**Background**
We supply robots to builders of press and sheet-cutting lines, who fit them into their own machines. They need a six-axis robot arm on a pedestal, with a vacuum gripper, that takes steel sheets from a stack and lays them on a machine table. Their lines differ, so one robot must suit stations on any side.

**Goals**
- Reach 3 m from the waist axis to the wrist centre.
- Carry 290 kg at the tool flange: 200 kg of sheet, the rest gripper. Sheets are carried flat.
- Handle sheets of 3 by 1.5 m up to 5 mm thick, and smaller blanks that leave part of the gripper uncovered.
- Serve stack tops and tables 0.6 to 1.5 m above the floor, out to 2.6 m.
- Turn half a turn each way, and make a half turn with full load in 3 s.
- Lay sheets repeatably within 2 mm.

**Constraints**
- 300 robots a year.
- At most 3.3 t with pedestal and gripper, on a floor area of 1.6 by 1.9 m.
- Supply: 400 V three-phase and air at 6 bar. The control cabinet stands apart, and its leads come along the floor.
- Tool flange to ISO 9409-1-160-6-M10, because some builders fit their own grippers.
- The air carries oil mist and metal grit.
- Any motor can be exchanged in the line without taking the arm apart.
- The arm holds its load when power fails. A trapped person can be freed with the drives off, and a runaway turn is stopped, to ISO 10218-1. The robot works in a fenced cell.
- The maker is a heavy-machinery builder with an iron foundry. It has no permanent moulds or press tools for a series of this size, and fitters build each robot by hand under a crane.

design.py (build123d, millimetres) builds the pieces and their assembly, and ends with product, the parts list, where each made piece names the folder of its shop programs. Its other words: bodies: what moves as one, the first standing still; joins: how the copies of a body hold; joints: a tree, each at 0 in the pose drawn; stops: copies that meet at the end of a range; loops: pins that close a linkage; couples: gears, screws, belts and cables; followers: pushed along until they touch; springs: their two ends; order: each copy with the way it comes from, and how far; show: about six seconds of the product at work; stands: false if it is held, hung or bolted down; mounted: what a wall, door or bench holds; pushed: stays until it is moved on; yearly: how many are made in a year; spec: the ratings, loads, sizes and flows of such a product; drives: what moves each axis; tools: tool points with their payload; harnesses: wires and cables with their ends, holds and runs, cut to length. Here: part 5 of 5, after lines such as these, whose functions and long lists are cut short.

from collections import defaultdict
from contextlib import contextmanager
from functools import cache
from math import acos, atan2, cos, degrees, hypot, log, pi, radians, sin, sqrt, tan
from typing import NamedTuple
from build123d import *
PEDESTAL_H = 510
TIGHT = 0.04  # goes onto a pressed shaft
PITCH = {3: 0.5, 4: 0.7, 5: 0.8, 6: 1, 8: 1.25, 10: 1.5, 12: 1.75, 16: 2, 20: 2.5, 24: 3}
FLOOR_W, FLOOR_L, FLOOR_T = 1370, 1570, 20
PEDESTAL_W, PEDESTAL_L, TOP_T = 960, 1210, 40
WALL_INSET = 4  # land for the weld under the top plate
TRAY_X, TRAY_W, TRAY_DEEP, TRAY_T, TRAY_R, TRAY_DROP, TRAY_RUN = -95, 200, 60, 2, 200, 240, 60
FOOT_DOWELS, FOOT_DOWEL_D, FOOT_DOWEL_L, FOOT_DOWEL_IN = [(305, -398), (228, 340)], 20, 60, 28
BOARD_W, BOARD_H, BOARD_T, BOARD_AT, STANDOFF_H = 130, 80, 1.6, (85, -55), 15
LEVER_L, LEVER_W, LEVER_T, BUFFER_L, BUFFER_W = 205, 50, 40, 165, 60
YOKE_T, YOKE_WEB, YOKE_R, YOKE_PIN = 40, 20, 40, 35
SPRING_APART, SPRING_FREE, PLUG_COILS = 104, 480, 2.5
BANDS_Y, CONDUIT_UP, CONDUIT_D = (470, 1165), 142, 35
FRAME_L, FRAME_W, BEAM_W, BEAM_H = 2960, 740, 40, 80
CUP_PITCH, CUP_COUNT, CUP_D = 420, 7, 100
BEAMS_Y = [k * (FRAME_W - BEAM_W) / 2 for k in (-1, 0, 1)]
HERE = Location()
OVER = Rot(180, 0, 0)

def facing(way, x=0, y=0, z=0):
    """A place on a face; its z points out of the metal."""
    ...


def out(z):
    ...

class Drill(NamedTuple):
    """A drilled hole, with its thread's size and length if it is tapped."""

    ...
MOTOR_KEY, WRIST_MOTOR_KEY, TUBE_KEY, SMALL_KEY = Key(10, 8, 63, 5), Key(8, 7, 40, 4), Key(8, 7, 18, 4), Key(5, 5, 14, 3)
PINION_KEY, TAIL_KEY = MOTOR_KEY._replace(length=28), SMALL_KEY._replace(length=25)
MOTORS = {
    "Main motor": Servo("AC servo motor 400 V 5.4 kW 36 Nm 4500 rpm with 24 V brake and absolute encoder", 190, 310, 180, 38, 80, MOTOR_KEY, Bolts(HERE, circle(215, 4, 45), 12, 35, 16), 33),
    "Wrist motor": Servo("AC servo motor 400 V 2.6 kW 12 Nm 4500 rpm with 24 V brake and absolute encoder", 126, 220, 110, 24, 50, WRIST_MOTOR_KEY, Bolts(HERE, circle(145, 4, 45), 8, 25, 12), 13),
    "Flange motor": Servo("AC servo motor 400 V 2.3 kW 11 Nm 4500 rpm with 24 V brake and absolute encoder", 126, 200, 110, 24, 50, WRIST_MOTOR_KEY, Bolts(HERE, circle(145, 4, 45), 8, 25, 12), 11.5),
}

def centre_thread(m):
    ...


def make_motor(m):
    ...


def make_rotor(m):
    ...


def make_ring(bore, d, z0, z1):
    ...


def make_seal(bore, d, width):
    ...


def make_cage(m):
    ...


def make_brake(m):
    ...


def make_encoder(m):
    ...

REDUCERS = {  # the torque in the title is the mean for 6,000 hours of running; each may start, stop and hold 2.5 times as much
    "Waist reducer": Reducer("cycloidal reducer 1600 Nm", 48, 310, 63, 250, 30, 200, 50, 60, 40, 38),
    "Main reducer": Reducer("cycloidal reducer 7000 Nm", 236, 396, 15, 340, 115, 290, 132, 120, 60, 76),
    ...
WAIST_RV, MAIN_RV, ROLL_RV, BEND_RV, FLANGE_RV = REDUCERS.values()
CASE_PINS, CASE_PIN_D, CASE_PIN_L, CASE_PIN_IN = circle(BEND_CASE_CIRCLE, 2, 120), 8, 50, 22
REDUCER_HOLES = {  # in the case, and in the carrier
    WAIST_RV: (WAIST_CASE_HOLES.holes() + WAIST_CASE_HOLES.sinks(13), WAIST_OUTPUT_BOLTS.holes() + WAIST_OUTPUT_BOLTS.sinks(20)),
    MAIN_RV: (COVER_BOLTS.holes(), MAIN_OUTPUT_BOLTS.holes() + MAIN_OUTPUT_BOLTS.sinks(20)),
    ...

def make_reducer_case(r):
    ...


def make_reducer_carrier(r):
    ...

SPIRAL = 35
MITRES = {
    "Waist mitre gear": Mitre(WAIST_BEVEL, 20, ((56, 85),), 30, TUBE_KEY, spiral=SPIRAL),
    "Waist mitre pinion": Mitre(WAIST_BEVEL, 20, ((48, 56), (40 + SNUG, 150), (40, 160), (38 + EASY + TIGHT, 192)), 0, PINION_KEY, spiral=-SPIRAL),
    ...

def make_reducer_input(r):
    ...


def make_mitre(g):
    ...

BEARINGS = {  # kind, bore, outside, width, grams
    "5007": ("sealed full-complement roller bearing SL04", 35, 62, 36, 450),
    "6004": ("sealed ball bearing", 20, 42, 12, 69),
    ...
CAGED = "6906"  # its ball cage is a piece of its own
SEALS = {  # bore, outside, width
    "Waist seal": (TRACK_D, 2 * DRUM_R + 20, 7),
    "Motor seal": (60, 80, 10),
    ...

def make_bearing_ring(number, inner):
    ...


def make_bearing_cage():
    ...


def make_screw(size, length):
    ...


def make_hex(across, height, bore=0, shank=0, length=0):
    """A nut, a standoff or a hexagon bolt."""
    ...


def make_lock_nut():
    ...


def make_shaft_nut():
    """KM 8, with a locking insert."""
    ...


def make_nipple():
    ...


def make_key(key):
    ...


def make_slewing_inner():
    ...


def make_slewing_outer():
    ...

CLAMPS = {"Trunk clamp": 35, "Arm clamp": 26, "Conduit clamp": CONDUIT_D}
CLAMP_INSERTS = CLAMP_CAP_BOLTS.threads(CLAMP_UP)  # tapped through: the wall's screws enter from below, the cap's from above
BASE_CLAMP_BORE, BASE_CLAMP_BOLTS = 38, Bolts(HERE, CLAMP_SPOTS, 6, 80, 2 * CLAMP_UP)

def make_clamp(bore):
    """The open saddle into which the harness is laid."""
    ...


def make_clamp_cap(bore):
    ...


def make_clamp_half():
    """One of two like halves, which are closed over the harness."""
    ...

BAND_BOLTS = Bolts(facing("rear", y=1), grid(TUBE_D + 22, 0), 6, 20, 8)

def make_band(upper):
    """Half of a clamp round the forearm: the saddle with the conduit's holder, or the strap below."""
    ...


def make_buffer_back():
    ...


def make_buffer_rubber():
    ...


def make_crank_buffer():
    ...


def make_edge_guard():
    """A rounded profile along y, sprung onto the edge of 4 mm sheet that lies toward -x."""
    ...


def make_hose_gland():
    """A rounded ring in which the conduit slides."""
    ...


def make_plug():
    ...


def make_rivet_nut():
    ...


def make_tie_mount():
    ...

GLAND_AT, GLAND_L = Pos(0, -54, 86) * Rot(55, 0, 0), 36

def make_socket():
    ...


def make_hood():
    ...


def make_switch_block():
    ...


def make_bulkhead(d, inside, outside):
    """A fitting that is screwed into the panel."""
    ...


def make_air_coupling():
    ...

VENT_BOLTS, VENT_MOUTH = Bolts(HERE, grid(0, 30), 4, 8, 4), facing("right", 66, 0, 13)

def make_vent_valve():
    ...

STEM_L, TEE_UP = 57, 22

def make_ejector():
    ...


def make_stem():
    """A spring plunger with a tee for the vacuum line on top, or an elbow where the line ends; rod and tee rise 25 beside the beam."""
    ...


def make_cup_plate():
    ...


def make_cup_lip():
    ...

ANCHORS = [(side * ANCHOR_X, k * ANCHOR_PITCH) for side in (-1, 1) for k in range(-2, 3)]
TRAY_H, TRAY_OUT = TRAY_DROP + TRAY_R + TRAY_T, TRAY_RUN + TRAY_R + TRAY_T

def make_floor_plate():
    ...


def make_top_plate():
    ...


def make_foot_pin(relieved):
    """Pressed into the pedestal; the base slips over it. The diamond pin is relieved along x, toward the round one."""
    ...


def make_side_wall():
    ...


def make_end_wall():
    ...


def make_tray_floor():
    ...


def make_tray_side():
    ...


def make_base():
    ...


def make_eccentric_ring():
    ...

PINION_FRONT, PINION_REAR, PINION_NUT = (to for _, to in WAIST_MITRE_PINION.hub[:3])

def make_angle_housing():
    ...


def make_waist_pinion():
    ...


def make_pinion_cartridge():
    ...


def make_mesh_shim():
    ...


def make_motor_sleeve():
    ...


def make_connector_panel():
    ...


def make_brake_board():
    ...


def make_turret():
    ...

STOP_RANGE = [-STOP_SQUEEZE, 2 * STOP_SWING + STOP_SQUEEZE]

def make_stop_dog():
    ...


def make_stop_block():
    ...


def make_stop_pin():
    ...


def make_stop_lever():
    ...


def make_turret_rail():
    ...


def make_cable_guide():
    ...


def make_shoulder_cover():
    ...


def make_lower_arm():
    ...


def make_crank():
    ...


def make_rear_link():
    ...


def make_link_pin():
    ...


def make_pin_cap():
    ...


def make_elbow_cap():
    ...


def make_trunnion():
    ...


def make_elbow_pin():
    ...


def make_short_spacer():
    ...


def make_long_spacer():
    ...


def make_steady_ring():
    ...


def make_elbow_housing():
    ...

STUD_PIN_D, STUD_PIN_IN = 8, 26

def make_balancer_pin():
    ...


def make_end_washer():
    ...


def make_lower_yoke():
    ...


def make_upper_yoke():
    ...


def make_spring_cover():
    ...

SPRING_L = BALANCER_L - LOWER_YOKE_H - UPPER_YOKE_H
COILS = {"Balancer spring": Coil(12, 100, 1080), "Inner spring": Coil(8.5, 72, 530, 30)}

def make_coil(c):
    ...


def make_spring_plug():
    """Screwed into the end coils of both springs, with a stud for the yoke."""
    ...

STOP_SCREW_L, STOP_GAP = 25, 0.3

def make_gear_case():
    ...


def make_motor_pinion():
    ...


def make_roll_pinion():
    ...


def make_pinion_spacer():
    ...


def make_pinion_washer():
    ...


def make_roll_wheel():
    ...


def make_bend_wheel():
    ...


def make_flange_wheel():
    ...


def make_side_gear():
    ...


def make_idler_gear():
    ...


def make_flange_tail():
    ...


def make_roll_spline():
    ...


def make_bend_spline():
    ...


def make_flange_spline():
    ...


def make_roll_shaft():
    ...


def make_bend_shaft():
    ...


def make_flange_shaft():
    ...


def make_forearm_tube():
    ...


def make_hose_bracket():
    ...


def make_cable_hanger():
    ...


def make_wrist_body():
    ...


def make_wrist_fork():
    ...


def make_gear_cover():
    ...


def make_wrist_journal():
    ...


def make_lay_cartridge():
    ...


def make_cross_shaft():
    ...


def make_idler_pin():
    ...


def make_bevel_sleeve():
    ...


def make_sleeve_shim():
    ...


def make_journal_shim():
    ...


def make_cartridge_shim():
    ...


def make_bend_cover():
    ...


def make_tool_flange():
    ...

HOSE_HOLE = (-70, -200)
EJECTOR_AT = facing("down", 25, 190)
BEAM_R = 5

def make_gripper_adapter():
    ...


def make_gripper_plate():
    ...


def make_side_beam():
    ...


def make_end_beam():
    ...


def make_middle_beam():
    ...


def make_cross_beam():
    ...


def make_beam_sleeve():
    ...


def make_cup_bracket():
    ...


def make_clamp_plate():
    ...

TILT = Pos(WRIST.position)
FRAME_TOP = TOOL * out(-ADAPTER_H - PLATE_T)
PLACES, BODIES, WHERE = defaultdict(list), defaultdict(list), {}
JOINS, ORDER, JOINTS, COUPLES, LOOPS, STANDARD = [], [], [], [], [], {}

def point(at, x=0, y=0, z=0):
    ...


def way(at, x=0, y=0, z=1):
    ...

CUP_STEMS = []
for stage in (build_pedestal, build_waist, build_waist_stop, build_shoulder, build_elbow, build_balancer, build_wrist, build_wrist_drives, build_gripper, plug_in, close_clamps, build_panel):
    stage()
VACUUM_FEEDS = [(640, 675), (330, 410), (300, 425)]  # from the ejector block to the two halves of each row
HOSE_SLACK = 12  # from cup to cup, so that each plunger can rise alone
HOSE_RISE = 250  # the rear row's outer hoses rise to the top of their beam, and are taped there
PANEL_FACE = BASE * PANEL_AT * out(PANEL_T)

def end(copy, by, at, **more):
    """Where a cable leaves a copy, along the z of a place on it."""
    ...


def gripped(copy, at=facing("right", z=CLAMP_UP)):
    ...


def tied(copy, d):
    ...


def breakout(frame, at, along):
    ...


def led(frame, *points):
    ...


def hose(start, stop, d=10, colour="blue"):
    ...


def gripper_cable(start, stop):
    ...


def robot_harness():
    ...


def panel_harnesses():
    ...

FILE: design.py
def gripper_harnesses():
    conduit = "conduit 26"
    past_wrist = led(TILT, (-50, -170, 170), (-165, -190, 40), (-165, -245, -200)) + led(FRAME_TOP, (*HOSE_HOLE, 40), (*HOSE_HOLE, -40))
    slack = led(FRAME_TOP, (-140, -225, -115), (-300, -240, -95), (-460, -240, -45), (-550, -175, -30), (-460, -80, -45), (-300, -70, -85))  # drawn up as the wrist winds the conduit on
    dress = {
        "name": "Gripper supply",
        "after": "Motor plug-12",
        "ends": {
            "air": end("Air coupling-1", "fitting", facing("right", 42, 19, 14)),
            "user": end("Air coupling-1", "M12 12", facing("right", 25, 0, 14)),
            "ejector air": end("Ejector block-1", "fitting", facing("front", -38, 42, 118)),
            "ejector": end("Ejector block-1", "M12 12", facing("front", -38, 42, 96)),
        },
        "holds": {
            "elbow": gripped("Conduit clamp-1"),
            **{name: gripped(f"Conduit saddle-{k}", Pos(0, CONDUIT_UP)) for k, name in enumerate(("rear", "front"), 1)},
            "frame": tied("Tie mount-4", 27),
        },
        "runs": [
            ["air", 178, "elbow"],
            ["user", 158, "elbow"],
            {"via": ["elbow", 678, "rear"], "cover": conduit},
            {"via": ["rear", 700, "front"], "cover": conduit},
            {"via": ["front", 2070, *past_wrist, *slack, "frame"], "cover": "conduit 20"},
            ["frame", 280, "ejector air"],
            ["frame", 255, "ejector"],
        ],
        "cables": [hose("air", "ejector air"), gripper_cable("user", "ejector")],
    }
    vent = {
        "name": "Vent line",
        "ends": {"coupling": end("Air coupling-1", "fitting", facing("front", -12, 32, 14)), "valve": end("Vent valve-1", "fitting", VENT_MOUTH)},
        "runs": [["coupling", 95, "valve"]],
        "cables": [hose("coupling", "valve", 6)],
    }
    harnesses, middle = [dress, vent], CUP_COUNT // 2
    for n in range(len(BEAMS_Y) * CUP_COUNT):
        row, k = divmod(n, CUP_COUNT)
        inward = 1 if k <= middle else -1
        inlet, outlet = (facing("right" if s > 0 else "left", 4.5 * s, 0, TEE_UP) for s in (inward, -inward))
        holds = {}
        if k - middle in (0, 1):
            source = end("Ejector block-1", "fitting", facing("right", 55, 28 * (1 - row), 108 + 10 * inward))
            via = [VACUUM_FEEDS[row][k - middle], *led(FRAME_TOP, (200 - 50 * inward, (BEAMS_Y[row] + EJECTOR_AT.position.Y) / 2, -115))]
        else:
            source, via = end(CUP_STEMS[n + inward], "fitting", outlet), [CUP_PITCH + HOSE_SLACK]
            if row == 0 and abs(k - middle) > 1:
                holds["beam"] = {"by": "tape", "on": "Side beam-1", **breakout(FRAME_TOP, (CUP_PITCH * (k - middle + inward / 2), BEAMS_Y[row] + BEAM_W / 2 - BEAM_R, 3.2), (1, 0, 0))}
                via = [HOSE_RISE, "beam", HOSE_RISE]
        ends = {"source": source, "cup": end(CUP_STEMS[n], "fitting", inlet)}
        harnesses.append({"name": f"Vacuum {n + 1}", "ends": ends, "holds": holds, "runs": [["source", *via, "cup"]], "cables": [hose("source", "cup", 6)]})
    return harnesses


def cabinet_harnesses():
    """What comes up the tray from the controller and the air main."""
    leads = {
        "power": (end("Cable hood-1", "lead", GLAND_AT * out(GLAND_L)), TRAY_X - 35, 720, {"kind": "motor cable, 24 cores", "d": 24}),
        "signal": (end("Cable hood-2", "lead", GLAND_AT * out(GLAND_L)), TRAY_X + 5, 725, {"kind": "signal cable, 46 cores", "d": 20}),
        "air": (end("Air inlet-1", "fitting", out(30)), TRAY_X + 45, 985, {"kind": "red rubber hose", "d": 16}),
        "user": (end("User socket-1", "lead", out(26)), TRAY_X + 75, 960, {"kind": "gripper cable, 12 cores", "d": 7.4}),
        "earth": (end("Earth stud-1", "ring M6", facing("right", z=16), row=way(PANEL_FACE)), TRAY_X - 70, 815, {"kind": "green-yellow earth cable, 10 mm2", "d": 6}),
    }
    foot, harnesses = WALL_INSET - PEDESTAL_L / 2, []
    for name, (start, x, length, cable) in leads.items():
        ends = {"robot": start, "cabinet": {"by": "open", "at": [x, foot - TRAY_OUT, FLOOR_T + TRAY_T + cable["d"] / 2 + 1], "out": [0, 1, 0]}}
        over_edge = [[x, foot + 25, PEDESTAL_H + 50], [x, foot - 25, PEDESTAL_H + 20]] if name == "earth" else []
        runs = [["robot", length, *over_edge, [x, foot - 35, FLOOR_T + TRAY_H - 30], [x, foot - 25, 230], [x, foot - 75, 95], "cabinet"]]
        harnesses.append({"name": f"Cabinet {name}", "ends": ends, "runs": runs, "cables": [cable | {"from": "robot", "to": "cabinet"}]})
    return harnesses


# ================================================================ pieces
GREY, DARK, BLACK, YELLOW = "#a4a7a8 paint", "#565c60 paint", "#1e1f21 paint", "#eeb020 paint"
IRON, MILD, ALLOY, CARBON, SHEET = "ductile iron", "mild steel S235", "alloy steel 42CrMo4", "steel C45", "steel DC01"
MADE = {
    (MILD, DARK): ["Floor plate", "Top plate", "Side wall", "End wall"],
    (MILD, YELLOW): ["Middle beam", "Side beam", "End beam", "Cross beam", "Beam sleeve"],
    (SHEET, DARK): ["Tray floor", "Tray side"],
    (IRON, GREY): ["Base", "Angle housing", "Turret", "Shoulder cover", "Lower arm", "Crank", "Rear link", "Elbow housing", "Gear case", "Forearm tube", "Wrist body", "Wrist fork", "Stop dog", "Lower yoke", "Upper yoke"],
    (ALLOY, "steel"): ["Waist pinion", "Motor sleeve", "Stop pin", "Elbow pin", "Balancer pin", "Motor pinion", "Roll pinion", "Roll wheel", "Bend wheel", "Flange wheel", "Side gear", "Idler gear", "Roll shaft", "Bend shaft", "Flange shaft", "Roll spline", "Bend spline", "Flange spline", "Flange tail", "Cross shaft", "Idler pin"],
    (ALLOY, GREY): ["Link pin", "Pin cap", "Trunnion", "Stop lever"],
    (ALLOY, "blackened steel"): ["Tool flange"],
    (CARBON, GREY): ["Elbow cap"],
    (CARBON, "steel"): ["Steady ring", "Short spacer", "Long spacer", "Wrist journal", "Lay cartridge", "Bevel sleeve", "Eccentric ring", "Pinion cartridge", "Pinion spacer", "Pinion washer"],
    (SHEET, "steel"): ["Mesh shim", "Sleeve shim", "Journal shim", "Cartridge shim"],
    (MILD, GREY): ["Turret rail", "End washer"],
    (MILD, BLACK): ["Stop block", "Gripper plate"],
    (SHEET, BLACK): ["Connector panel", "Cable guide", "Spring cover", "Hose bracket"],
    (SHEET, "#45474a paint"): ["Cable hanger", "Cup bracket", "Clamp plate"],
    ("aluminium A356", GREY): ["Gear cover"],
    ("aluminium A356", BLACK): ["Gripper adapter"],
    ("aluminium 6061-T6", GREY): ["Bend cover"],
    ("FR4", "green plastic"): ["Brake board"],
}


def thread(at, d, length, pitch=None, male=False):
    return {"male": male, "d": d, "pitch": pitch or PITCH[d], "from": point(at), "to": point(at, z=-length)}


def bought(title, grams, finish="steel", material="steel", holes=(), threads=()):
    threads = [*threads, *(thread(h.at, h.tap, h.thread) for h in holes if isinstance(h, Drill) and h.tap)]
    return {"bought": title, "grams": round(grams), "finish": finish, "material": material, **({"threads": threads} if threads else {})}


def list_pieces():
    pieces = {name: {"folder": name.lower().replace(" ", "_"), "material": material, "finish": finish} for (material, finish), names in MADE.items() for name in names}
    for name, m in MOTORS.items():
        pieces[name] = bought(m.title, 632 * m.kg, BLACK, threads=[thread(at, 23, 10, 1, True) for at in m.sockets()])
        for part, share in (("rotor", 250), ("brake", 100), ("encoder", 10), ("cage", 4)):
            pieces[f"{name} {part}"] = bought(m.title, share * m.kg, holes=centre_thread(m) if part == "rotor" else ())
    for name, r in REDUCERS.items():
        title, (case, carrier) = f"{r.title}, ratio {r.ratio}", REDUCER_HOLES[r]
        pieces[f"{name} case"] = bought(title, 350 * r.kg, BLACK if r == FLANGE_RV else GREY, holes=case)
        pieces[f"{name} carrier"] = bought(title, 620 * r.kg, holes=carrier)
        pieces[f"{name} input"] = bought(title, min(30 * r.kg, 1200))
    for name, g in MITRES.items():
        seat = f"{'keyed' if g.key else 'splined'} bore {g.bore}" if g.bore else "keyed shank with a thread for its nut"
        kind = f"spiral mitre gear, {'right' if g.spiral > 0 else 'left'} hand {SPIRAL} degrees" if g.spiral else "mitre gear"
        pieces[name] = {"bought": f"hardened and lapped {kind}, module {g.teeth.module}, {g.teeth.count} teeth, {seat}", "material": "steel", "finish": "steel"}
    pieces["Waist mitre pinion"]["threads"] = [thread(out(PINION_NUT), 40, PINION_NUT - PINION_REAR, 1.5, True)]
    sizes, rate, initial = " and ".join(f"{c.wire} x {c.d}" for c in COILS.values()), sum(c.rate for c in COILS.values()), sum(c.initial for c in COILS.values())
    nest = f"nest of two tension springs of shot-peened SiCr wire on screwed-in end plugs, {sizes}, free length {SPRING_FREE}, {rate:.1f} N/mm, initial tension {initial} N"
    for name in (*COILS, "Spring plug"):
        pieces[name] = {"bought": nest, "material": "spring steel", "finish": "blackened steel"}
    for number, (kind, bore, d, width, grams) in BEARINGS.items():
        for ring, share in [("inner", 0.4), ("outer", 0.6)] + [("cage", 0.06)] * (number == CAGED):
            pieces[f"Bearing {number} {ring}"] = bought(f"{kind} {number}, {bore} x {d} x {width}", share * grams)
    for name, (bore, d, width) in SEALS.items():
        pieces[name] = bought(f"radial lip seal {bore} x {d} x {width}", 0.001 * (d**2 - bore**2) * width, "black rubber", "rubber NBR")
    for name, bore in CLAMPS.items():
        pieces[name] = bought(f"saddle of a split cable clamp, bore {bore}, with two steel inserts M6", 90, "black plastic", "PP", CLAMP_INSERTS)
        pieces[f"{name} cap"] = bought(f"cap of a split cable clamp, bore {bore}", 60, "black plastic", "PP")
    slewing, cup = "crossed-roller slewing bearing 474 x 642 x 56, 105 ground teeth of module 6", "flat suction cup 100 with cleats for oily metal, and a flow valve that shuts when it lies open"
    buffer = f"buffer rail {LEVER_T} x {BUFFER_W} x {BUFFER_L}, polyurethane 95 Shore A on steel"
    stem_threads = [thread(OVER, 16, 12, 1, True), thread(out(-STEM_L), 12, 10, male=True)]
    return pieces | STANDARD | {
        "Stud pin": bought("heavy coiled pin ISO 8748 8x40", 12),  # drawn as it sits; it is 8.4 across when free
        "Case pin": bought(f"heavy coiled pin ISO 8748 {CASE_PIN_D}x{CASE_PIN_L}", 15),
        "Slewing ring inner": bought(slewing, 20000),
        "Slewing ring outer": bought(slewing, 24000),
        "Anchor stud": {"bought": "ROD M20x60"},
        "Anchor washer": {"bought": "ISO7089 M20"},
        "Anchor nut": {"bought": "ISO4032 M20"},
        "Foot bolt": {"bought": "ISO4017 M24x90"},
        "Washer M24": {"bought": "ISO7089 M24"},
        "Grease plug": {"bought": "ISO4026 M10x10"},
        "Drum plug": {"bought": "ISO4026 M12x12"},
        "Stop screw": {"bought": f"ISO4026 M10x{STOP_SCREW_L}"},
        "Stop nut": {"bought": "ISO4035 M10"},
        "Grease nipple": bought("grease nipple DIN 71412 A M10 x 1", 7, "zinc steel", threads=[thread(HERE, 10, 5.5, 1, True)]),
        "Shaft nut": bought("self-locking shaft nut M40 x 1.5", 85, threads=[thread(OVER, 40, 9, 1.5)]),
        "Foot dowel": {"bought": f"ISO2338 {FOOT_DOWEL_D}x{FOOT_DOWEL_L}"},
        "Diamond pin": bought(f"hardened and ground diamond locating pin {FOOT_DOWEL_D} p6 x {FOOT_DOWEL_L}", 125),
        "Idler washer": bought("large washer 8.4 x 24 x 2", 6),
        "Hard washer": bought("hardened washer 10.5 x 21 x 2, 300 HV", 4),
        "Base clamp": bought(f"half of a split cable clamp, bore {BASE_CLAMP_BORE}", 60, "black plastic", "PA6"),
        "Crank buffer": bought("polyurethane buffer wedge on a steel foot", 260, "black rubber", "polyurethane rubber"),
        "Edge guard": bought("clip-on edge guard for sheet 4", 8, "white plastic", "PA6"),
        "Vent valve": bought("push-button vent valve for hose 6", 130, "brass", "brass"),
        "Release key": bought("key switch M20 x 1 with spring return, 24 V 6 A", 60, "chrome", "brass", threads=[thread(HERE, 20, 6, 1, True)]),
        "Tool dowel": {"bought": "ISO2338 10x20"},
        "Standoff": bought("hexagon spacer M3 x 15", 2, "brass", "brass", threads=[thread(OVER, 3, STANDOFF_H)]),
        "Tie mount": bought("screw-on cable tie mount", 3, "black plastic", "PA6"),
        "Washer M10": {"bought": "ISO7089 M10"},
        "Nut M10": {"bought": "ISO4032 M10"},
        "Buffer back": bought(buffer, 250, "blackened steel"),
        "Buffer rubber": bought(buffer, 450, "black rubber", "polyurethane rubber"),
        "Conduit saddle": bought("dress-pack saddle for tube 164, with conduit holder", 260, "black plastic", "PA6", BAND_BOLTS.threads()),
        "Conduit strap": bought("dress-pack strap for tube 164", 160, "black plastic", "PA6"),
        "Hose gland": bought("glide bush for conduit 27", 45, "black plastic", "PA6"),
        "Motor plug": bought("M23 cable plug, keyed, power contacts 30 A", 110, "chrome", "brass", threads=[thread(HERE, 23, 10, 1)]),
        "Panel socket": bought("heavy-duty socket 24 B, modular inserts, 500 V 40 A", 380, "#85888a paint", "aluminium"),
        "Cable hood": bought("heavy-duty hood 24 B, side entry M32", 520, "#85888a paint", "aluminium"),
        "Brake switches": bought("block of six momentary switches 24 V 3 A, levers pulled to unlock", 220, "black plastic", "PA6"),
        "Air inlet": bought("bulkhead air fitting M20 x 1 for hose 10", 70, "chrome", "brass", threads=[thread(HERE, 20, 6, 1, True)]),
        "User socket": bought("panel socket M20 x 1, 12 poles, with its cable plug", 70, "chrome", "brass", threads=[thread(HERE, 20, 6, 1, True)]),
        "Earth stud": bought("earth stud M6 with nut and toothed washer", 15, "brass", "brass", threads=[thread(HERE, 6, 6, male=True)]),
        "Air coupling": bought("air coupling block for hose 10, with M12 feed-through", 240, "brass", "brass"),
        "Ejector block": bought("vacuum ejector block 24 V 8 W, three zones, each with suction valve, blow-off valve, check valve and vacuum switch", 2400, "black plastic", "aluminium"),
        "Cup stem": bought("spring plunger M16 x 1, stroke 25, with tee for hose 6", 150, "blackened steel", threads=stem_threads),
        "End stem": bought("spring plunger M16 x 1, stroke 25, with elbow for hose 6", 150, "blackened steel", threads=stem_threads),
        "Stem nut": {"bought": "ISO4035 M16x1", "finish": "blackened steel"},
        "Lock nut M6": {"bought": "ISO7040 M6"},
        "Rivet nut": bought("blind rivet nut M5", 2, threads=[thread(out(1), 5, 12)]),
        "Cup plate": bought(cup, 130, "aluminium", "aluminium", threads=[thread(HERE, 12, 13)]),
        "Cup lip": bought(cup, 45, "black rubber", "rubber NBR"),
    }


def placed(piece, shape):
    return [at * shape for at in PLACES[piece]]


def stroke(waist, shoulder, elbow, flange, seconds, roll=0):
    return {"move": {"waist": waist, "shoulder": shoulder, "elbow": elbow, "roll": roll, "bend": shoulder - elbow, "flange": flange}, "seconds": seconds}


if __name__ == "__main__":
    assembly = Compound(children=[
        *placed("Floor plate", make_floor_plate()),  # Floor plate
        *placed("Side wall", make_side_wall()),  # Side wall
        *placed("End wall", make_end_wall()),  # End wall
        *placed("Top plate", make_top_plate()),  # Top plate
        *placed("Tray floor", make_tray_floor()),  # Tray floor
        *placed("Tray side", make_tray_side()),  # Tray side
        *placed("Anchor stud", make_ring(0, 20, -60, 0)),  # Anchor stud
        *placed("Anchor washer", make_ring(21, 37, 0, 3)),  # Anchor washer
        *placed("Anchor nut", make_hex(30, 18, bore=20)),  # Anchor nut
        *placed("Base", make_base()),  # Base
        *placed("Grease plug", make_ring(0, 10, -10, 0)),  # Grease plug
        *placed("Waist reducer case", make_reducer_case(REDUCERS["Waist reducer"])),  # Waist reducer case
        *placed("Waist reducer carrier", make_reducer_carrier(REDUCERS["Waist reducer"])),  # Waist reducer carrier
        *placed("Waist reducer input", make_reducer_input(REDUCERS["Waist reducer"])),  # Waist reducer input
        *placed("Eccentric ring", make_eccentric_ring()),  # Eccentric ring
        *placed("Waist pinion", make_waist_pinion()),  # Waist pinion
        *placed("Screw M12x110", make_screw(12, 110)),  # Screw M12x110
        *placed("Waist mitre gear", make_mitre(MITRES["Waist mitre gear"])),  # Waist mitre gear
        *placed("Screw M10x70", make_screw(10, 70)),  # Screw M10x70
        *placed("Angle housing", make_angle_housing()),  # Angle housing
        *placed("Tie mount", make_tie_mount()),  # Tie mount
        *placed("Screw M5x12", make_screw(5, 12)),  # Screw M5x12
        *placed("Screw M10x120", make_screw(10, 120)),  # Screw M10x120
        *placed("Foot dowel", make_foot_pin(relieved=False)),  # Foot dowel
        *placed("Diamond pin", make_foot_pin(relieved=True)),  # Diamond pin
        *placed("Washer M24", make_ring(25, 44, 0, 4)),  # Washer M24
        *placed("Foot bolt", make_hex(36, 15, shank=24, length=90)),  # Foot bolt
        *placed("Mesh shim", make_mesh_shim()),  # Mesh shim
        *placed("Pinion cartridge", make_pinion_cartridge()),  # Pinion cartridge
        *placed("Bearing 32008 inner", make_bearing_ring("32008", inner=True)),  # Bearing 32008 inner
        *placed("Bearing 32008 outer", make_bearing_ring("32008", inner=False)),  # Bearing 32008 outer
        *placed("Waist mitre pinion", make_mitre(MITRES["Waist mitre pinion"])),  # Waist mitre pinion
        *placed("Shaft nut", make_shaft_nut()),  # Shaft nut
        *placed("Key 10x8x28", make_key(PINION_KEY)),  # Key 10x8x28
        *placed("Motor sleeve", make_motor_sleeve()),  # Motor sleeve
        *placed("Motor seal", make_seal(*SEALS["Motor seal"])),  # Motor seal
        *placed("Screw M6x30", make_screw(6, 30)),  # Screw M6x30
        *placed("Waist seal", make_seal(*SEALS["Waist seal"])),  # Waist seal
        *placed("Turret", make_turret()),  # Turret
        *placed("Drum plug", make_ring(0, 12, -12, 0)),  # Drum plug
        *placed("Grease nipple", make_nipple()),  # Grease nipple
        *placed("Slewing ring inner", make_slewing_inner()),  # Slewing ring inner
        *placed("Slewing ring outer", make_slewing_outer()),  # Slewing ring outer
        *placed("Screw M12x50", make_screw(12, 50)),  # Screw M12x50
        *placed("Main motor", make_motor(MOTORS["Main motor"])),  # Main motor
        *placed("Main motor brake", make_brake(MOTORS["Main motor"])),  # Main motor brake
        *placed("Main motor encoder", make_encoder(MOTORS["Main motor"])),  # Main motor encoder
        *placed("Main motor rotor", make_rotor(MOTORS["Main motor"])),  # Main motor rotor
        *placed("Main motor cage", make_cage(MOTORS["Main motor"])),  # Main motor cage
        *placed("Screw M12x35", make_screw(12, 35)),  # Screw M12x35
        *placed("Cable guide", make_cable_guide()),  # Cable guide
        *placed("Trunk clamp", make_clamp(CLAMPS["Trunk clamp"])),  # Trunk clamp
        *placed("Trunk clamp cap", make_clamp_cap(CLAMPS["Trunk clamp"])),  # Trunk clamp cap
        *placed("Screw M6x16", make_screw(6, 16)),  # Screw M6x16
        *placed("Arm clamp", make_clamp(CLAMPS["Arm clamp"])),  # Arm clamp
        *placed("Arm clamp cap", make_clamp_cap(CLAMPS["Arm clamp"])),  # Arm clamp cap
        *placed("Screw M8x20", make_screw(8, 20)),  # Screw M8x20
        *placed("Stop lever", make_stop_lever()),  # Stop lever
        *placed("Buffer back", make_buffer_back()),  # Buffer back
        *placed("Buffer rubber", make_buffer_rubber()),  # Buffer rubber
        *placed("Stop pin", make_stop_pin()),  # Stop pin
        *placed("Stop block", make_stop_block()),  # Stop block
        *placed("Turret rail", make_turret_rail()),  # Turret rail
        *placed("Screw M12x120", make_screw(12, 120)),  # Screw M12x120
        *placed("Stop dog", make_stop_dog()),  # Stop dog
        *placed("Screw M16x80", make_screw(16, 80)),  # Screw M16x80
        *placed("Lower arm", make_lower_arm()),  # Lower arm
        *placed("Screw M6x35", make_screw(6, 35)),  # Screw M6x35
        *placed("Pin seal", make_seal(*SEALS["Pin seal"])),  # Pin seal
        *placed("Ear seal", make_seal(*SEALS["Ear seal"])),  # Ear seal
        *placed("Bearing 32016 inner", make_bearing_ring("32016", inner=True)),  # Bearing 32016 inner
        *placed("Bearing 32016 outer", make_bearing_ring("32016", inner=False)),  # Bearing 32016 outer
        *placed("Elbow seal", make_seal(*SEALS["Elbow seal"])),  # Elbow seal
        *placed("Screw M8x16", make_screw(8, 16)),  # Screw M8x16
        *placed("Crank buffer", make_crank_buffer()),  # Crank buffer
        *placed("Crank", make_crank()),  # Crank
        *placed("Bearing 23020 inner", make_bearing_ring("23020", inner=True)),  # Bearing 23020 inner
        *placed("Bearing 23020 outer", make_bearing_ring("23020", inner=False)),  # Bearing 23020 outer
        *placed("Main reducer case", make_reducer_case(REDUCERS["Main reducer"])),  # Main reducer case
        *placed("Main reducer carrier", make_reducer_carrier(REDUCERS["Main reducer"])),  # Main reducer carrier
        *placed("Screw M16x140", make_screw(16, 140)),  # Screw M16x140
        *placed("Shoulder cover", make_shoulder_cover()),  # Shoulder cover
        *placed("Screw M10x45", make_screw(10, 45)),  # Screw M10x45
        *placed("Main reducer input", make_reducer_input(REDUCERS["Main reducer"])),  # Main reducer input
        *placed("Screw M12x60", make_screw(12, 60)),  # Screw M12x60
        *placed("Elbow housing", make_elbow_housing()),  # Elbow housing
        *placed("Long spacer", make_long_spacer()),  # Long spacer
        *placed("Elbow cap", make_elbow_cap()),  # Elbow cap
        *placed("Screw M10x30", make_screw(10, 30)),  # Screw M10x30
        *placed("Trunnion", make_trunnion()),  # Trunnion
        *placed("Screw M8x25", make_screw(8, 25)),  # Screw M8x25
        *placed("Elbow pin", make_elbow_pin()),  # Elbow pin
        *placed("Short spacer", make_short_spacer()),  # Short spacer
        *placed("Rear link", make_rear_link()),  # Rear link
        *placed("Link pin", make_link_pin()),  # Link pin
        *placed("Screw M6x20", make_screw(6, 20)),  # Screw M6x20
        *placed("Pin cap", make_pin_cap()),  # Pin cap
        *placed("Balancer pin", make_balancer_pin()),  # Balancer pin
        *placed("Balancer spring", make_coil(COILS["Balancer spring"])),  # Balancer spring
        *placed("Inner spring", make_coil(COILS["Inner spring"])),  # Inner spring
        *placed("Spring plug", make_spring_plug()),  # Spring plug
        *placed("Lower yoke", make_lower_yoke()),  # Lower yoke
        *placed("Bearing 5007 inner", make_bearing_ring("5007", inner=True)),  # Bearing 5007 inner
        *placed("Bearing 5007 outer", make_bearing_ring("5007", inner=False)),  # Bearing 5007 outer
        *placed("Stud pin", make_ring(4, STUD_PIN_D + 2 * TIGHT, 0, YOKE_T)),  # Stud pin
        *placed("Upper yoke", make_upper_yoke()),  # Upper yoke
        *placed("End washer", make_end_washer()),  # End washer
        *placed("Screw M10x20", make_screw(10, 20)),  # Screw M10x20
        *placed("Spring cover", make_spring_cover()),  # Spring cover
        *placed("Screw M6x12", make_screw(6, 12)),  # Screw M6x12
        *placed("Steady ring", make_steady_ring()),  # Steady ring
        *placed("Forearm tube", make_forearm_tube()),  # Forearm tube
        *placed("Screw M12x45", make_screw(12, 45)),  # Screw M12x45
        *placed("Wrist body", make_wrist_body()),  # Wrist body
        *placed("Bend mitre pinion", make_mitre(MITRES["Bend mitre pinion"])),  # Bend mitre pinion
        *placed("Bearing 6010 inner", make_bearing_ring("6010", inner=True)),  # Bearing 6010 inner
        *placed("Bearing 6010 outer", make_bearing_ring("6010", inner=False)),  # Bearing 6010 outer
        *placed("Bevel sleeve", make_bevel_sleeve()),  # Bevel sleeve
        *placed("Sleeve shim", make_sleeve_shim()),  # Sleeve shim
        *placed("Journal shim", make_journal_shim()),  # Journal shim
        *placed("Cartridge shim", make_cartridge_shim()),  # Cartridge shim
        *placed("Bearing 6805 inner", make_bearing_ring("6805", inner=True)),  # Bearing 6805 inner
        *placed("Bearing 6805 outer", make_bearing_ring("6805", inner=False)),  # Bearing 6805 outer
        *placed("Flange mitre pinion", make_mitre(MITRES["Flange mitre pinion"])),  # Flange mitre pinion
        *placed("Bearing 6906 inner", make_bearing_ring("6906", inner=True)),  # Bearing 6906 inner
        *placed("Bearing 6906 outer", make_bearing_ring("6906", inner=False)),  # Bearing 6906 outer
        *placed("Bearing 6906 cage", make_bearing_cage()),  # Bearing 6906 cage
        *placed("Roll reducer case", make_reducer_case(REDUCERS["Roll reducer"])),  # Roll reducer case
        *placed("Roll reducer carrier", make_reducer_carrier(REDUCERS["Roll reducer"])),  # Roll reducer carrier
        *placed("Roll reducer input", make_reducer_input(REDUCERS["Roll reducer"])),  # Roll reducer input
        *placed("Screw M10x80", make_screw(10, 80)),  # Screw M10x80
        *placed("Bearing 6014 inner", make_bearing_ring("6014", inner=True)),  # Bearing 6014 inner
        *placed("Bearing 6014 outer", make_bearing_ring("6014", inner=False)),  # Bearing 6014 outer
        *placed("Wrist fork", make_wrist_fork()),  # Wrist fork
        *placed("Screw M10x16", make_screw(10, 16)),  # Screw M10x16
        *placed("Wrist journal", make_wrist_journal()),  # Wrist journal

        *placed("Cross shaft", make_cross_shaft()),  # Cross shaft
        *placed("Bearing 6004 inner", make_bearing_ring("6004", inner=True)),  # Bearing 6004 inner
        *placed("Bearing 6004 outer", make_bearing_ring("6004", inner=False)),  # Bearing 6004 outer
        *placed("Key 5x5x14", make_key(SMALL_KEY)),  # Key 5x5x14
        *placed("Key 5x5x25", make_key(TAIL_KEY)),  # Key 5x5x25
        *placed("Flange mitre gear", make_mitre(MITRES["Flange mitre gear"])),  # Flange mitre gear
        *placed("Lay cartridge", make_lay_cartridge()),  # Lay cartridge
        *placed("Screw M5x16", make_screw(5, 16)),  # Screw M5x16
        *placed("Side gear", make_side_gear()),  # Side gear
        *placed("Idler pin", make_idler_pin()),  # Idler pin
        *placed("Idler gear", make_idler_gear()),  # Idler gear
        *placed("Idler washer", make_ring(8.4, 24, 0, 2)),  # Idler washer
        *placed("Gear cover", make_gear_cover()),  # Gear cover
        *placed("Bend reducer case", make_reducer_case(REDUCERS["Bend reducer"])),  # Bend reducer case
        *placed("Bend reducer carrier", make_reducer_carrier(REDUCERS["Bend reducer"])),  # Bend reducer carrier
        *placed("Bend reducer input", make_reducer_input(REDUCERS["Bend reducer"])),  # Bend reducer input
        *placed("Bend mitre gear", make_mitre(MITRES["Bend mitre gear"])),  # Bend mitre gear
        *placed("Screw M10x65", make_screw(10, 65)),  # Screw M10x65
        *placed("Bend cover", make_bend_cover()),  # Bend cover
        *placed("Screw M8x40", make_screw(8, 40)),  # Screw M8x40
        *placed("Case pin", make_ring(4, CASE_PIN_D + 2 * TIGHT, 0, CASE_PIN_L)),  # Case pin
        *placed("Flange reducer case", make_reducer_case(REDUCERS["Flange reducer"])),  # Flange reducer case
        *placed("Flange reducer carrier", make_reducer_carrier(REDUCERS["Flange reducer"])),  # Flange reducer carrier
        *placed("Flange reducer input", make_reducer_input(REDUCERS["Flange reducer"])),  # Flange reducer input
        *placed("Screw M8x30", make_screw(8, 30)),  # Screw M8x30
        *placed("Tool flange", make_tool_flange()),  # Tool flange
        *placed("Screw M10x25", make_screw(10, 25)),  # Screw M10x25
        *placed("Roll shaft", make_roll_shaft()),  # Roll shaft
        *placed("Roll spline", make_roll_spline()),  # Roll spline
        *placed("Bearing 6011 inner", make_bearing_ring("6011", inner=True)),  # Bearing 6011 inner
        *placed("Bearing 6011 outer", make_bearing_ring("6011", inner=False)),  # Bearing 6011 outer
        *placed("Key 8x7x18", make_key(TUBE_KEY)),  # Key 8x7x18
        *placed("Roll wheel", make_roll_wheel()),  # Roll wheel
        *placed("Bearing 6015 inner", make_bearing_ring("6015", inner=True)),  # Bearing 6015 inner
        *placed("Bearing 6015 outer", make_bearing_ring("6015", inner=False)),  # Bearing 6015 outer
        *placed("Bend shaft", make_bend_shaft()),  # Bend shaft
        *placed("Bend spline", make_bend_spline()),  # Bend spline
        *placed("Bearing 6707 inner", make_bearing_ring("6707", inner=True)),  # Bearing 6707 inner
        *placed("Bearing 6707 outer", make_bearing_ring("6707", inner=False)),  # Bearing 6707 outer
        *placed("Bend wheel", make_bend_wheel()),  # Bend wheel
        *placed("Bearing 6910 inner", make_bearing_ring("6910", inner=True)),  # Bearing 6910 inner
        *placed("Bearing 6910 outer", make_bearing_ring("6910", inner=False)),  # Bearing 6910 outer
        *placed("Flange shaft", make_flange_shaft()),  # Flange shaft
        *placed("Flange spline", make_flange_spline()),  # Flange spline
        *placed("Flange tail", make_flange_tail()),  # Flange tail
        *placed("Bearing 6703 inner", make_bearing_ring("6703", inner=True)),  # Bearing 6703 inner
        *placed("Bearing 6703 outer", make_bearing_ring("6703", inner=False)),  # Bearing 6703 outer
        *placed("Flange wheel", make_flange_wheel()),  # Flange wheel
        *placed("Gear case", make_gear_case()),  # Gear case
        *placed("Screw M10x140", make_screw(10, 140)),  # Screw M10x140
        *placed("Stop screw", make_ring(0, 10, -STOP_SCREW_L, 0)),  # Stop screw
        *placed("Stop nut", make_hex(16, 5, bore=10)),  # Stop nut
        *placed("Wrist motor", make_motor(MOTORS["Wrist motor"])),  # Wrist motor
        *placed("Wrist motor brake", make_brake(MOTORS["Wrist motor"])),  # Wrist motor brake
        *placed("Wrist motor encoder", make_encoder(MOTORS["Wrist motor"])),  # Wrist motor encoder
        *placed("Wrist motor rotor", make_rotor(MOTORS["Wrist motor"])),  # Wrist motor rotor
        *placed("Wrist motor cage", make_cage(MOTORS["Wrist motor"])),  # Wrist motor cage
        *placed("Roll pinion", make_roll_pinion()),  # Roll pinion
        *placed("Pinion washer", make_pinion_washer()),  # Pinion washer
        *placed("Screw M8x45", make_screw(8, 45)),  # Screw M8x45
        *placed("Pinion spacer", make_pinion_spacer()),  # Pinion spacer
        *placed("Motor pinion", make_motor_pinion()),  # Motor pinion
        *placed("Flange motor", make_motor(MOTORS["Flange motor"])),  # Flange motor
        *placed("Flange motor brake", make_brake(MOTORS["Flange motor"])),  # Flange motor brake
        *placed("Flange motor encoder", make_encoder(MOTORS["Flange motor"])),  # Flange motor encoder
        *placed("Flange motor rotor", make_rotor(MOTORS["Flange motor"])),  # Flange motor rotor
        *placed("Flange motor cage", make_cage(MOTORS["Flange motor"])),  # Flange motor cage
        *placed("Hose bracket", make_hose_bracket()),  # Hose bracket
        *placed("Conduit clamp", make_clamp(CLAMPS["Conduit clamp"])),  # Conduit clamp
        *placed("Conduit clamp cap", make_clamp_cap(CLAMPS["Conduit clamp"])),  # Conduit clamp cap
        *placed("Air coupling", make_air_coupling()),  # Air coupling
        *placed("Screw M4x30", make_screw(4, 30)),  # Screw M4x30
        *placed("Vent valve", make_vent_valve()),  # Vent valve
        *placed("Screw M4x8", make_screw(4, 8)),  # Screw M4x8
        *placed("Cable hanger", make_cable_hanger()),  # Cable hanger
        *placed("Edge guard", make_edge_guard()),  # Edge guard
        *placed("Conduit saddle", make_band(upper=True)),  # Conduit saddle
        *placed("Conduit strap", make_band(upper=False)),  # Conduit strap
        *placed("Tool dowel", make_ring(0, 10, 0, 20)),  # Tool dowel
        *placed("Gripper adapter", make_gripper_adapter()),  # Gripper adapter
        *placed("Hard washer", make_ring(10.5, 21, 0, 2)),  # Hard washer
        *placed("Screw M10x35", make_screw(10, 35)),  # Screw M10x35
        *placed("Middle beam", make_middle_beam()),  # Middle beam
        *placed("End beam", make_end_beam()),  # End beam
        *placed("Side beam", make_side_beam()),  # Side beam
        *placed("Cross beam", make_cross_beam()),  # Cross beam
        *placed("Beam sleeve", make_beam_sleeve()),  # Beam sleeve
        *placed("Cup bracket", make_cup_bracket()),  # Cup bracket
        *placed("Clamp plate", make_clamp_plate()),  # Clamp plate
        *placed("Screw M6x55", make_screw(6, 55)),  # Screw M6x55
        *placed("Lock nut M6", make_lock_nut()),  # Lock nut M6
        *placed("End stem", make_stem()),  # End stem
        *placed("Cup stem", make_stem()),  # Cup stem
        *placed("Stem nut", make_hex(24, 8, bore=16)),  # Stem nut
        *placed("Cup plate", make_cup_plate()),  # Cup plate
        *placed("Cup lip", make_cup_lip()),  # Cup lip
        *placed("Gripper plate", make_gripper_plate()),  # Gripper plate
        *placed("Screw M10x110", make_screw(10, 110)),  # Screw M10x110
        *placed("Washer M10", make_ring(10.5, 20, 0, 2)),  # Washer M10
        *placed("Nut M10", make_hex(16, 8.4, bore=10)),  # Nut M10
        *placed("Ejector block", make_ejector()),  # Ejector block
        *placed("Rivet nut", make_rivet_nut()),  # Rivet nut
        *placed("Hose gland", make_hose_gland()),  # Hose gland
        *placed("Base clamp", make_clamp_half()),  # Base clamp
        *placed("Screw M6x80", make_screw(6, 80)),  # Screw M6x80
        *placed("Motor plug", make_plug()),  # Motor plug
        *placed("Connector panel", make_connector_panel()),  # Connector panel
        *placed("Panel socket", make_socket()),  # Panel socket
        *placed("Brake switches", make_switch_block()),  # Brake switches
        *placed("Air inlet", make_bulkhead(20, 20, 30)),  # Air inlet
        *placed("User socket", make_bulkhead(20, 14, 26)),  # User socket
        *placed("Release key", make_bulkhead(20, 24, 16)),  # Release key
        *placed("Earth stud", make_bulkhead(6, 7, 16)),  # Earth stud
        *placed("Standoff", make_hex(5.5, STANDOFF_H, bore=3)),  # Standoff
        *placed("Screw M3x8", make_screw(3, 8)),  # Screw M3x8
        *placed("Brake board", make_brake_board()),  # Brake board
        *placed("Cable hood", make_hood()),  # Cable hood
    ])

product = {
    "name": "Six-axis parallelogram robot with sheet gripper",
    "yearly": 300,
    "pieces": list_pieces(),
    "bodies": dict(BODIES),
    "joins": JOINS,
    "joints": JOINTS,
    "couples": COUPLES,
    "loops": LOOPS,
    "stops": [{"joint": "stop lever", "at": STOP_RANGE[k], "between": [f"Buffer rubber-{k + 1}", f"Stop block-{k + 1}"]} for k in (0, 1)],
    # Only the dog moves the stop lever; friction keeps it where it is left.
    "followers": [{"joint": "stop lever", "between": [f"Buffer rubber-{k}", "Stop dog-1"], "pushed": True} for k in (1, 2)],
    "springs": [
        {"copy": f"{name}-{k}", "from": ["lower yoke", point(at)], "to": ["upper yoke", point(at, z=SPRING_L - 2 * c.inset)]}
        for name, c in COILS.items()
        for k, at in enumerate(PLACES[name], 1)
    ],
    # rated: the motor's holding torque x the ratio x 0.8 to 0.85, and no more than the reducer's rating; peak: within what the reducer bears.
    # The elbow's reducer stands on the turret and takes the forearm's moment off the shoulder's, which holds 6,650 N m at most beside the balancer.
    "drives": [
        {"joint": "waist", "by": ["Main motor-1", "Main motor rotor-1"], "rated": 5200, "peak": 14000, "speed": 100, "brake": True},
        {"joint": "shoulder", "by": ["Main motor-2", "Main motor rotor-2"], "rated": 7000, "peak": 17500, "speed": 90, "brake": True},
        {"joint": "elbow", "by": ["Main motor-3", "Main motor rotor-3"], "rated": 7000, "peak": 17500, "speed": 110, "brake": True, "with": "shoulder"},
        {"joint": "roll", "by": ["Wrist motor-1", "Wrist motor rotor-1"], "rated": 2000, "peak": 4250, "speed": 130, "brake": True},
        {"joint": "bend", "by": ["Wrist motor-2", "Wrist motor rotor-2"], "rated": 1990, "peak": 3500, "speed": 130, "brake": True, "with": "roll"},
        {"joint": "flange", "by": ["Flange motor-1", "Flange motor rotor-1"], "rated": 800, "peak": 2000, "speed": 195, "brake": True, "with": "bend"},
    ],
    "tools": [{"on": "Tool flange-1", "at": point(FRAME_TOP, z=-210), "payload_kg": 200}],  # the rated 290 kg less the gripper
    "order": ORDER,
    "harnesses": [robot_harness(), *panel_harnesses(), *gripper_harnesses(), *cabinet_harnesses()],
    "show": [
        stroke(0, 55, 20, 0, 1.6),
        stroke(0, 45, 35, 0, 1, roll=6),
        stroke(-180, 45, 35, -90, 2.4),
        stroke(-180, 58, 26, -90, 1),
        stroke(-180, 40, 32, 0, 1),
        stroke(0, 0, 0, 0, 2.4),
    ],
    "stands": False,
    "mounted": ["Floor plate-1", *[f"Anchor stud-{k + 1}" for k in range(len(ANCHORS))]],
    "spec": {"grams": 2970000, "volts": 400, "mates": [["Tool flange-1", "PCD 160"]]},
}
